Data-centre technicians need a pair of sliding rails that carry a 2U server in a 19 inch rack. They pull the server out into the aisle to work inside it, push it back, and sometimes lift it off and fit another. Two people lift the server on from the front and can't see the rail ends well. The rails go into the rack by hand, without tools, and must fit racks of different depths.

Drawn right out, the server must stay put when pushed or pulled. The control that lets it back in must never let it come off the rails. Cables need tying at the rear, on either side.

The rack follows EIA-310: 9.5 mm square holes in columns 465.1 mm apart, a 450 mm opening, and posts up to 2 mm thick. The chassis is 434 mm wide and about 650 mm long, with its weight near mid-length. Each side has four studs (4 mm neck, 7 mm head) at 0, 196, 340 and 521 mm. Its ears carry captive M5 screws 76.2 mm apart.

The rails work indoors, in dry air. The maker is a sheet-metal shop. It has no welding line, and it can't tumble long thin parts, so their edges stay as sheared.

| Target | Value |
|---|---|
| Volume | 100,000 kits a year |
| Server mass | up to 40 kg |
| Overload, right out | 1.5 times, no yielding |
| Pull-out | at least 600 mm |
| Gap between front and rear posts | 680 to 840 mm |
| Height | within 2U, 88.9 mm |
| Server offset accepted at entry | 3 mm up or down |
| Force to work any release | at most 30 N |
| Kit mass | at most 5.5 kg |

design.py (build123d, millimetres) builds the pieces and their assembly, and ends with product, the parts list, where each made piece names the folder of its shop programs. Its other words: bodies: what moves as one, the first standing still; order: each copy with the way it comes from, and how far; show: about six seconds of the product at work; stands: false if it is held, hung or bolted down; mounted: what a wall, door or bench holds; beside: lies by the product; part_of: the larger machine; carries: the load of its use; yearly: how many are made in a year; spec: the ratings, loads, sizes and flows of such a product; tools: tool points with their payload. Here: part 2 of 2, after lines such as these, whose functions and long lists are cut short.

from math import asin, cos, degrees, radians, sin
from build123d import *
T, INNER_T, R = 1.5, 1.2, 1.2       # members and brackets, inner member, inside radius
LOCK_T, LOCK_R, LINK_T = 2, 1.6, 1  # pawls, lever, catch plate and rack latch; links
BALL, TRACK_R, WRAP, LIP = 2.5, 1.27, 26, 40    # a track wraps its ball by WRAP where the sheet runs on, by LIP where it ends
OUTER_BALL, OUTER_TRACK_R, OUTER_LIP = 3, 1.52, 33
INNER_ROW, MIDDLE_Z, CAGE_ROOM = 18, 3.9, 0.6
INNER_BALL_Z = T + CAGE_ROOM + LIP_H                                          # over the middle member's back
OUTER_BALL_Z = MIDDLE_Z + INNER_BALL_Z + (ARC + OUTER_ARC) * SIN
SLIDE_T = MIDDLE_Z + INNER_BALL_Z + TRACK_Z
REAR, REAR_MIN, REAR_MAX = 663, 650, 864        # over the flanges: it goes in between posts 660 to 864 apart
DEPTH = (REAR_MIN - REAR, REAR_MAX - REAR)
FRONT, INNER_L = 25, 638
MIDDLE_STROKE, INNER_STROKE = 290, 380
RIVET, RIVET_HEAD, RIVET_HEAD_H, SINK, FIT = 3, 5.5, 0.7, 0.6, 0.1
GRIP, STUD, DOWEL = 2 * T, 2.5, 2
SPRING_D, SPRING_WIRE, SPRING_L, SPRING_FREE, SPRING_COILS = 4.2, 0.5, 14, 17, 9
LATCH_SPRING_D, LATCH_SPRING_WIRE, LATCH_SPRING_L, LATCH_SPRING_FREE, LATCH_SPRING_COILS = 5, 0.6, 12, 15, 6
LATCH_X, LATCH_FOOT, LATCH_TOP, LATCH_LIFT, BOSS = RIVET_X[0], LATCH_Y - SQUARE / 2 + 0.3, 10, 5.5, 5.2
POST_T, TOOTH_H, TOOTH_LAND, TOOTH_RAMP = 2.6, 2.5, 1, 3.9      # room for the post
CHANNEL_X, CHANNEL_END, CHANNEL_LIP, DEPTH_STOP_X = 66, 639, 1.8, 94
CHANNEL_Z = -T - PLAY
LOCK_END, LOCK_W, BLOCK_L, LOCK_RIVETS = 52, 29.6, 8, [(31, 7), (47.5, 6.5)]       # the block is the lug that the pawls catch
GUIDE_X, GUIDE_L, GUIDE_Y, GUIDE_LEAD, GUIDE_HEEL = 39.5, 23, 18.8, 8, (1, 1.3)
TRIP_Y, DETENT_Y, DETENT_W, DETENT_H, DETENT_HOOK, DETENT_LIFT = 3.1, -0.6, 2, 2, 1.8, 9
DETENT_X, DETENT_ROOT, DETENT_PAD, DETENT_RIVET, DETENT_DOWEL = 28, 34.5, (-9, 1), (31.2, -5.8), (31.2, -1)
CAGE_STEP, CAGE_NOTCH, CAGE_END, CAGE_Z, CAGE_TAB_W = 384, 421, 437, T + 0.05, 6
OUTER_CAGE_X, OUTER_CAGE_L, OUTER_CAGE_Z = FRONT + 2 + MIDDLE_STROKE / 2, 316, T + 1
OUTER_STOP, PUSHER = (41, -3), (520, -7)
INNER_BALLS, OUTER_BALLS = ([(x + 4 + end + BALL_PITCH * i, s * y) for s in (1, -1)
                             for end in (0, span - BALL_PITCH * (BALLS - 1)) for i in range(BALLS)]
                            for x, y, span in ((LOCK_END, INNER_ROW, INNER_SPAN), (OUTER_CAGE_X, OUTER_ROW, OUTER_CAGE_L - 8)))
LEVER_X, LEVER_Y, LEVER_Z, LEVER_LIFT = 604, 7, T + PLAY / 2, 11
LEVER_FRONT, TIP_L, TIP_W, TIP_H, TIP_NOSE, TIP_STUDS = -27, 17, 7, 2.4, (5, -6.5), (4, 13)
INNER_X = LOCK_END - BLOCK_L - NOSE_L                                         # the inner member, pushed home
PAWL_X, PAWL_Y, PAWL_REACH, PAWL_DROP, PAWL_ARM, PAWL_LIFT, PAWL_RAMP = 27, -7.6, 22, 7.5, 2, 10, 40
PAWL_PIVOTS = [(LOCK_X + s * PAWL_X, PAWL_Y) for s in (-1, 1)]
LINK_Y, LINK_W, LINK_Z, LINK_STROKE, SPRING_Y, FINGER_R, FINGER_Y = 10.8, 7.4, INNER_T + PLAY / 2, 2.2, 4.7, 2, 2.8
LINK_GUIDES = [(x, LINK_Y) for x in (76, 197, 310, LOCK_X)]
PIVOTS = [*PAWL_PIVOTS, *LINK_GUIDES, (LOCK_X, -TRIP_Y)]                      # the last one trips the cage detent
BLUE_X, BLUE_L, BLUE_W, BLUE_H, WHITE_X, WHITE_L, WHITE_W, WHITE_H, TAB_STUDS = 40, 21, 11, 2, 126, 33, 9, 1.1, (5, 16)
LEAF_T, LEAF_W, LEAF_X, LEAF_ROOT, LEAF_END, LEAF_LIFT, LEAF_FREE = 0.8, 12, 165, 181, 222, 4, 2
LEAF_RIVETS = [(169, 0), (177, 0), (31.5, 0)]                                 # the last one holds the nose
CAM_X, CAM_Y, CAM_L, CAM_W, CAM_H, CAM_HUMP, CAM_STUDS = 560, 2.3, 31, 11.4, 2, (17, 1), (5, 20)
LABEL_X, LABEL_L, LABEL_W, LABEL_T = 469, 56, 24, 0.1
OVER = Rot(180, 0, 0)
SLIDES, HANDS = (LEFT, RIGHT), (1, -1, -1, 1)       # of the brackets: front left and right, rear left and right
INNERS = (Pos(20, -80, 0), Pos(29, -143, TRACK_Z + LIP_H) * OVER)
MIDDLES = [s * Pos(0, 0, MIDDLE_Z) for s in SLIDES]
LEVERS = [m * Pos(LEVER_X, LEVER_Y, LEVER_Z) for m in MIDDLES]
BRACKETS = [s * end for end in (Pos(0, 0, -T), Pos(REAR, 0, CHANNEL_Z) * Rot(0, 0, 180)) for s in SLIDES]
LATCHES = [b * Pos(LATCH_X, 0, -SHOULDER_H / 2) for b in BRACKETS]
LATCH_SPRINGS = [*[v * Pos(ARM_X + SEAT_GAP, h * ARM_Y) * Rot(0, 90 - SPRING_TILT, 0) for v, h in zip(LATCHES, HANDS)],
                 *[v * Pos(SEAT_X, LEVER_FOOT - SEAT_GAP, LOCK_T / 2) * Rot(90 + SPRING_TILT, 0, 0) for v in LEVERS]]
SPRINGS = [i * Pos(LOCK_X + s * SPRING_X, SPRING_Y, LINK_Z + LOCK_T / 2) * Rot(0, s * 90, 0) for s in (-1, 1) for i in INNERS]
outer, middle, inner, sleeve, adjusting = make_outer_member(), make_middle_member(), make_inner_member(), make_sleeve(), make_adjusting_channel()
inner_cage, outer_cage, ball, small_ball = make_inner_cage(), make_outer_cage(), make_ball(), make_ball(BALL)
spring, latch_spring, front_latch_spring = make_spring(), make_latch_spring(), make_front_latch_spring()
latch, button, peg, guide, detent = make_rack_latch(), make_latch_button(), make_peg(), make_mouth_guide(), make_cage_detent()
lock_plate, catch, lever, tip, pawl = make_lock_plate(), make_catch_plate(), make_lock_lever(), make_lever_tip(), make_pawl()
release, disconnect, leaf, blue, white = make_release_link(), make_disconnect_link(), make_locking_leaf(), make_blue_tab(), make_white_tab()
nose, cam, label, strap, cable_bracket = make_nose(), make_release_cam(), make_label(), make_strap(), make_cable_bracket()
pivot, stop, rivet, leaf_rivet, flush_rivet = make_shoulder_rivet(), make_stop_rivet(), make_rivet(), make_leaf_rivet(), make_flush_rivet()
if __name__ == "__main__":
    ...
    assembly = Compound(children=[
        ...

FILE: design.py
        *[s * Pos(DEPTH_STOP_X, 0, CHANNEL_Z) * stop for s in SLIDES],  # Stop rivet
        *[s * Pos(0, 0, OUTER_CAGE_Z) * outer_cage for s in SLIDES],  # Outer cage
        *[s * Pos(x, y, OUTER_BALL_Z) * ball for x, y in OUTER_BALLS for s in SLIDES],  # Ball

        *[m * middle for m in MIDDLES],  # Middle member
        *[m * Pos(0, 0, T) * lock_plate for m in MIDDLES],  # Lock plate
        *[m * Pos(GUIDE_X, s * GUIDE_Y, T) * Rot(0, 0, 90 - 90 * s) * Rot(90, 0, 0) * guide for s in (1, -1) for m in MIDDLES],  # Mouth guide
        *[m * Pos(0, 0, T + CAGE_ROOM) * detent for m in MIDDLES],  # Cage detent
        *[m * Pos(x, y, GRIP) * flush_rivet for x, y in (*LOCK_RIVETS, DETENT_RIVET) for m in MIDDLES],  # Flush rivet
        *[m * Pos(*PUSHER) * OVER * stop for m in MIDDLES],  # Stop rivet
        *[m * Pos(0, 0, CAGE_Z) * inner_cage for m in MIDDLES],  # Inner cage
        *[m * Pos(x, y, INNER_BALL_Z) * small_ball for x, y in INNER_BALLS for m in MIDDLES],  # Small ball
        *[v * lever for v in LEVERS],  # Lock lever
        *[v * Pos(LEVER_FRONT, 0, LOCK_T) * tip for v in LEVERS],  # Lever tip
        *[m * Pos(LEVER_X, LEVER_Y, T) * pivot for m in MIDDLES],  # Shoulder rivet
        *[place * front_latch_spring for place in LATCH_SPRINGS[:2]],  # Front latch spring
        *[place * latch_spring for place in LATCH_SPRINGS[2:]],  # Latch spring
        *[i * inner for i in INNERS],  # Inner member
        *[i * Pos(0, 0, INNER_T) * nose for i in INNERS],  # Nose
        *[i * Pos(CAM_X, CAM_Y, INNER_T) * cam for i in INNERS],  # Release cam
        *[i * Pos(0, 0, INNER_T) * leaf for i in INNERS],  # Locking leaf
        *[i * Pos(x, y, INNER_T + LEAF_T) * leaf_rivet for x, y in LEAF_RIVETS for i in INNERS],  # Leaf rivet
        *[i * Pos(LABEL_X + LABEL_L / 2, 0, INNER_T) * label for i in INNERS],  # Label
        *[i * Pos(0, 0, LINK_Z) * release for i in INNERS],  # Release link
        *[i * Pos(BLUE_X, LINK_Y, LINK_Z + LINK_T) * blue for i in INNERS],  # Blue tab
        *[i * Pos(0, 0, LINK_Z + LINK_T) * disconnect for i in INNERS],  # Disconnect link
        *[i * Pos(WHITE_X, LINK_Y, LINK_Z + 2 * LINK_T) * white for i in INNERS],  # White tab
        *[i * Pos(*PAWL_PIVOTS[0], LINK_Z) * pawl for i in INNERS],  # Pawl
        *[i * Pos(*PAWL_PIVOTS[1], LINK_Z + LOCK_T) * Rot(0, 180, 0) * pawl for i in INNERS],  # Pawl
        *[i * Pos(x, y, INNER_T) * pivot for x, y in PIVOTS for i in INNERS],  # Shoulder rivet
        *[place * spring for place in SPRINGS],  # Spring
        Pos(438, -181, 0) * Rot(0, 0, -94) * strap,  # Strap-1
        Pos(477, -281, 0) * Rot(0, 0, 79) * strap,  # Strap-2
        Pos(524, -214, 0) * Rot(0, 0, -5) * cable_bracket,  # Cable bracket-1
        Pos(522, -261, 0) * Rot(0, 0, -10) * cable_bracket,  # Cable bracket-2
    ])


CLEAR = INNER_L + MIDDLE_STROKE + 10
HOME = [i.position.X - s.position.X - INNER_X for i, s in zip(INNERS, SLIDES)]


def point(frame, *p):
    return list((frame * Pos(*p)).position)


def way(frame, *d):
    return list(Vector(point(frame, *d)) - frame.position)

def side_of_kit(i):
    """Bodies, joints and assembly of the left (0) or right (1) slide and its inner member."""
    side, slide, mid, lev, inn = ("left", "right")[i], SLIDES[i], MIDDLES[i], LEVERS[i], INNERS[i]

    def one(name, k=0):
        return f"{name}-{2 * k + i + 1}"

    def some(name, *span):
        return [one(name, k) for k in range(*span)]

    def put(copies, direction, travel=20):
        return {"put": copies if isinstance(copies, list) else [copies], "from": direction, "travel": travel}

    def hook_in(k):
        return {"put": [one("Rack latch", k)], "path": [[0, 0, TOOTH_H + FIT], way(BRACKETS[i + 2 * k], 12, 0, 0), way(slide, 0, 0, -20)]}

    def group(name, first, *steps):
        return {"group": f"{side} {name}", "steps": [{"put": [first]}, *steps]}

    def body(name):
        return name if name == "frame" else f"{side} {name}"

    def joint(name, kind, on, at, axis, span, **more):
        return {"name": body(name), "type": kind, "on": body(on), "moves": body(name), "at": at, "axis": axis, "range": span, **more}

    def stop(name, at, *between):
        return {"joint": body(name), "at": at, "between": between}

    def follower(name, *between):
        return {"joint": body(name), "between": between, "toward": -1}

    def limb(name, of, box, frame, at, axis, lift):
        return {"name": body(name), "of": of, "box": box, "at": point(frame, *at), "axis": way(frame, *axis), "range": [0, lift]}

    def springs(name, places, length, *ends):
        return [{"copy": one(name, k), "from": [body(a), point(places[2 * k + i], 0, 0, 0)], "to": [body(b), point(places[2 * k + i], 0, 0, length)]}
                for k, (a, b) in enumerate(ends)]

    front, rear, tab = (f"{name} {side}-1" for name in ("Front bracket", "Rear bracket", "Rear tab"))
    outer, middle, inner, sleeve, adjusting, outer_cage, inner_cage, lever, release, disconnect, catch, lock_plate = map(one, (
        "Outer member", "Middle member", "Inner member", "Sleeve", "Adjusting channel", "Outer cage", "Inner cage", "Lock lever",
        "Release link", "Disconnect link", "Catch plate", "Lock plate"))
    n, m = len(OUTER_BALLS), len(INNER_BALLS)
    outer_balls, inner_balls = some("Ball", n), some("Small ball", m)
    back, ahead, inward, outward, up = [1, 0, 0], [-1, 0, 0], way(slide, 0, 0, 1), way(slide, 0, 0, -1), way(inn, 0, 0, 1)
    top, bottom = way(slide, 0, 1, 0), way(slide, 0, -1, 0)
    staked = {front: [*some("Peg", 2), one("Shoulder rivet"), *some("Rivet", 4)], sleeve: some("Rivet", 4, 8),
              rear: [*some("Peg", 2, 4), one("Shoulder rivet", 1), *some("Rivet", 8, 12)], adjusting: [one("Stop rivet")],
              outer: [*some("Rivet", 12, 14), *some("Flush rivet", 2)], tab: some("Shoulder rivet", 2, 4),
              middle: [*some("Flush rivet", 2, 5), one("Stop rivet", 1), one("Shoulder rivet", 4)],
              inner: [*some("Leaf rivet", 3), *some("Shoulder rivet", 5, 12), one("Release cam")], one("Rack latch"): [one("Latch button")],
              lever: [one("Lever tip")], release: [one("Blue tab")], disconnect: [one("White tab")]}
    guide, trip = one("Shoulder rivet", 10), one("Shoulder rivet", 11)
    (_, y0, z0), (_, y1, z1) = inn.position, point(slide, INNER_X, 0, SLIDE_T)
    swing = [0, (y0 + y1 + z1 - z0) / 2, (z0 + z1 + y0 - y1) / 2]
    return {
        "bodies": {body(name): copies for name, copies in {
            "depth": [adjusting, rear, one("Latch spring"), *staked[rear], *staked[adjusting]],
            "front latch": [one("Rack latch"), one("Latch button")],
            "rear latch": [one("Rack latch", 1)],
            "outer cage": [outer_cage, *outer_balls],
            "middle": [middle, lock_plate, *some("Mouth guide", 2), one("Cage detent"), one("Latch spring", 1), *staked[middle]],
            "inner cage": [inner_cage, *inner_balls],
            "lever": [lever, *staked[lever]],
            "inner": [inner, *map(one, ("Nose", "Locking leaf", "Label")), *staked[inner]],
            "link": [release, one("Spring"), *staked[release]],
            "disconnect": [disconnect, one("Spring", 1), *staked[disconnect]],
            "front pawl": [one("Pawl")],
            "rear pawl": [one("Pawl", 1)]}.items()},
        "joins": [[one("Label"), inner, "glue"], *[[copy, sheet, "stake"] for sheet, copies in staked.items() for copy in copies]],
        "joints": [
            joint("depth", "slide", "frame", point(slide, REAR / 2, 0, CHANNEL_Z), back, list(DEPTH)),
            joint("front latch", "hinge", "frame", point(LATCHES[i], 0, 0, 0), [0, 1, 0], [0, LATCH_LIFT]),
            joint("rear latch", "hinge", "depth", point(LATCHES[i + 2], 0, 0, 0), [0, -1, 0], [0, LATCH_LIFT]),
            joint("outer cage", "slide", "frame", point(slide, REAR / 2, 0, OUTER_BALL_Z), ahead, [0, MIDDLE_STROKE / 2]),
            joint("middle", "slide", "frame", point(slide, REAR / 2, 0, OUTER_BALL_Z), ahead, [0, MIDDLE_STROKE],
                  after={body("outer cage"): MIDDLE_STROKE / 2, body("lever"): LEVER_LIFT}),
            joint("inner cage", "slide", "middle", point(mid, REAR / 2, 0, INNER_BALL_Z), back, [0, INNER_STROKE / 2], after={body("detent"): DETENT_LIFT}),
            joint("lever", "hinge", "middle", point(lev, 0, 0, 0), outward, [0, LEVER_LIFT]),
            joint("inner", "turn-slide", "frame", swing, ahead, {"slide": [0, HOME[i] + CLEAR], "turn": [0, 90]}, loose=True,
                  after={body("inner.slide"): HOME[i] + CLEAR}),
            joint("link", "slide", "inner", point(inn, *LINK_GUIDES[-1], LINK_Z), back, [0, LINK_STROKE]),
            joint("disconnect", "slide", "inner", point(inn, *LINK_GUIDES[-1], LINK_Z + LINK_T), ahead, [0, LINK_STROKE]),
            joint("front pawl", "hinge", "inner", point(inn, *PAWL_PIVOTS[0], LINK_Z), up, [0, PAWL_LIFT]),
            joint("rear pawl", "hinge", "inner", point(inn, *PAWL_PIVOTS[1], LINK_Z), way(inn, 0, 0, -1), [0, PAWL_LIFT])],
        "stops": [*[stop("depth", at, one("Stop rivet"), sleeve) for at in DEPTH],
                  *[stop(f"{end} latch", at, one("Rack latch", k), plate) for k, (end, plate) in enumerate((("front", front), ("rear", rear)))
                    for at in (0, LATCH_LIFT)],
                  stop("outer cage", 0, outer_cage, catch), stop("outer cage", MIDDLE_STROKE / 2, outer_cage, outer),
                  stop("middle", 0, middle, tab), stop("middle", MIDDLE_STROKE, lever, catch), *[stop("lever", at, lever, middle) for at in (0, LEVER_LIFT)],
                  stop("inner cage", 0, inner_cage, lock_plate), stop("inner cage", INNER_STROKE / 2, inner_cage, middle),
                  *[stop(name, at, copy, guide) for name, copy in (("link", release), ("disconnect", disconnect)) for at in (0, LINK_STROKE)]],
        "followers": [follower("front pawl", one("Pawl"), release, lock_plate), follower("rear pawl", one("Pawl", 1), disconnect, lock_plate),
                      follower("detent", body("detent"), trip, inner_cage)],
        "limbs": [limb("leaf", one("Locking leaf"), [[LEAF_ROOT, -LEAF_W, -1], [LEAF_END + 9, LEAF_W, 4]], inn, (LEAF_ROOT, 0, INNER_T), (0, -1, 0), LEAF_LIFT),
                  limb("detent", one("Cage detent"), [[DETENT_ROOT + 0.5, -9, -1], [LOCK_END + 9, 9, 4]], mid,
                       (DETENT_ROOT + 0.5, DETENT_Y - DETENT_W / 2, T + CAGE_ROOM), (0, 0, -1), DETENT_LIFT)],
        "springs": [*springs("Front latch spring", LATCH_SPRINGS, LATCH_SPRING_L, ("front latch", "frame")),
                    *springs("Latch spring", LATCH_SPRINGS[2:], LATCH_SPRING_L, ("rear latch", "depth"), ("lever", "middle")),
                    *springs("Spring", SPRINGS, SPRING_L, ("front pawl", "link"), ("rear pawl", "disconnect"))],
        # A nest keeps the greased balls in their pockets while a member is fed over its cage
        "order": [
            group("front", front, put(some("Peg", 2), ahead), hook_in(0), put(one("Shoulder rivet"), outward), put(one("Latch button"), inward),
                  put(one("Front latch spring"), outward)),
            group("rear", rear, put(some("Peg", 2, 4), back), hook_in(1), put(one("Shoulder rivet", 1), outward), put(one("Latch spring"), outward),
                  put(adjusting, outward), put(some("Rivet", 8, 12), outward)),
            group("tab", tab, put(staked[tab], inward)),
            group("lever", lever, put(staked[lever], inward)),
            group("inner cage", inner_cage, put(inner_balls[:m // 2], top, 10), put(inner_balls[m // 2:], bottom, 10)),
            group("outer cage", outer_cage, put(outer_balls[:n // 2], top, 10), put(outer_balls[n // 2:], bottom, 10)),
            group("mouth", middle, put(one("Stop rivet", 1), outward), put(some("Mouth guide", 2), inward), put(lock_plate, inward),
                  put(some("Flush rivet", 2, 4), inward)),
            group("middle", f"@{side} inner cage", put(f"@{side} mouth", ahead, 600), put(one("Cage detent"), inward),
                  put(one("Flush rivet", 4), inward), put(f"@{side} lever", inward), put(one("Shoulder rivet", 4), inward),
                  put(one("Latch spring", 1), inward)),
            group("outer", outer, put(catch, inward), put(some("Flush rivet", 2), inward), put(sleeve, outward), put(staked[sleeve], inward)),
            group("slide", f"@{side} outer cage", put(f"@{side} outer", back, 480), put(f"@{side} front", outward),
                  put(some("Rivet", 4), inward), put(f"@{side} rear", back, 620), put(one("Stop rivet"), inward),
                  put(f"@{side} middle", back, 670), put(f"@{side} tab", inward), put(some("Rivet", 12, 14), inward)),
            group("link", release, put(staked[release], up)),
            group("disconnect", disconnect, put(staked[disconnect], up)),
            group("inner", inner, put([*map(one, ("Nose", "Release cam", "Locking leaf", "Label"))], up), put(f"@{side} link", up),
                  put(f"@{side} disconnect", up), put(some("Pawl", 2), up), put(staked[inner][:-1], up), put(some("Spring", 2), up)),
            put(f"@{side} slide", [0, 0, 1], 100), put(f"@{side} inner", [0, 0, 1])]}


def both(seconds, move, out=None):
    moves = {f"{side} {name}": value for side in ("left", "right") for name, value in move.items()}
    if out is not None:
        moves |= {f"{side} inner.slide": home + out for side, home in zip(("left", "right"), HOME)}
    return {"move": moves, "seconds": seconds}


def made(material, finish, *names, **more):
    return {name: {"folder": name.lower().replace(" ", "_"), "material": material, "finish": finish, **more} for name in names}


STEEL, TRACK_STEEL, HARD_STEEL, LEAF_STEEL = "mild steel S235", "structural steel S355", "steel C45", "stainless spring steel 301"
WIRE, ACETAL, ZINC = "cold-heading steel C10C", "acetal (POM)", "zinc steel"
SIDES = [side_of_kit(0), side_of_kit(1)]
OUT = {"middle": MIDDLE_STROKE, "outer cage": MIDDLE_STROKE / 2}     # a cage rolls half as far as its member
LOOSE = ["Strap-1", "Strap-2", "Cable bracket-1", "Cable bracket-2"]
product = {
    "name": "Sliding server rail kit, 2U",
    "yearly": 100000,
    "pieces": {
        **made(TRACK_STEEL, ZINC, "Outer member", "Middle member", set=True),
        **made(TRACK_STEEL, ZINC, "Inner member"),
        **made(STEEL, ZINC, "Sleeve", "Adjusting channel", "Front bracket left", "Front bracket right", "Rear bracket left", "Rear bracket right",
               "Rear tab left", "Rear tab right", "Lock plate", "Lock lever", "Release link", "Disconnect link", "Cable bracket"),
        **made("steel DC01", "#76827f zinc flake", "Inner cage", "Outer cage"),
        **made(HARD_STEEL, ZINC, "Pawl", "Catch plate", "Rack latch"),
        **made(LEAF_STEEL, "stainless steel", "Locking leaf"),
        **made("stainless steel 304", "stainless steel", "Spring", "Latch spring", "Front latch spring"),
        **made(WIRE, ZINC, "Peg", "Shoulder rivet", "Stop rivet", "Rivet", "Leaf rivet", "Flush rivet", set=True),
        **made(ACETAL, "#5b9bd5 plastic", "Blue tab", "Lever tip", set=True),
        **made(ACETAL, "white plastic", "White tab", set=True),
        **made(ACETAL, "white plastic", "Cage detent"),
        **made("PA6", "white plastic", "Release cam", set=True),
        **made(ACETAL, "black plastic", "Latch button", set=True),
        **made(ACETAL, "black plastic", "Nose", "Mouth guide"),
        **made("PET", "#f5e616 plastic", "Label"),
        **made("fabric", "black fabric", "Strap"),
        "Ball": {"bought": f"BALL {OUTER_BALL}"},
        "Small ball": {"bought": f"BALL {BALL}"}},
    "bodies": {"frame": ["Outer member-1", "Outer member-2"], **SIDES[0]["bodies"], **SIDES[1]["bodies"]},
    **{key: SIDES[0][key] + SIDES[1][key] for key in ("joins", "joints", "stops", "followers", "limbs", "springs")},
    "order": [*SIDES[0]["order"], *SIDES[1]["order"], {"put": LOOSE, "from": [0, 0, 1], "travel": 20}],
    "show": [both(1.2, {"depth": 120, "lever": LEVER_LIFT, **OUT}, CLEAR), both(0.7, {"inner.turn": 90, "lever": 0}),
             both(0.9, {}, MIDDLE_STROKE + INNER_STROKE), both(0.3, {"link": LINK_STROKE}),
             both(0.9, {"inner cage": INNER_STROKE / 2, "lever": LEVER_LIFT}, MIDDLE_STROKE),
             both(0.7, {"middle": 0, "outer cage": 0, "link": 0}, 0), both(0.7, OUT, MIDDLE_STROKE),
             both(0.9, {"inner cage": 0, "lever": 0}, MIDDLE_STROKE + INNER_STROKE)],
    "stands": False,
    "part_of": "19 inch server rack",
    "mounted": ["Front bracket left-1", "Front bracket right-1", "Rear bracket left-1", "Rear bracket right-1"],
    "beside": LOOSE,
    "carries": [{"on": ["Middle member-1", "Middle member-2"], "newtons": 400}],
    "spec": {"mates": [["Front bracket left-1", "rack 19 rail"]], "rated_kg": 40,
             "swap": {"pull": [-1, 0, 0], "grip": "Inner member-1", "release": "left disconnect", "tools": False}},     # the server, by both white tabs
}
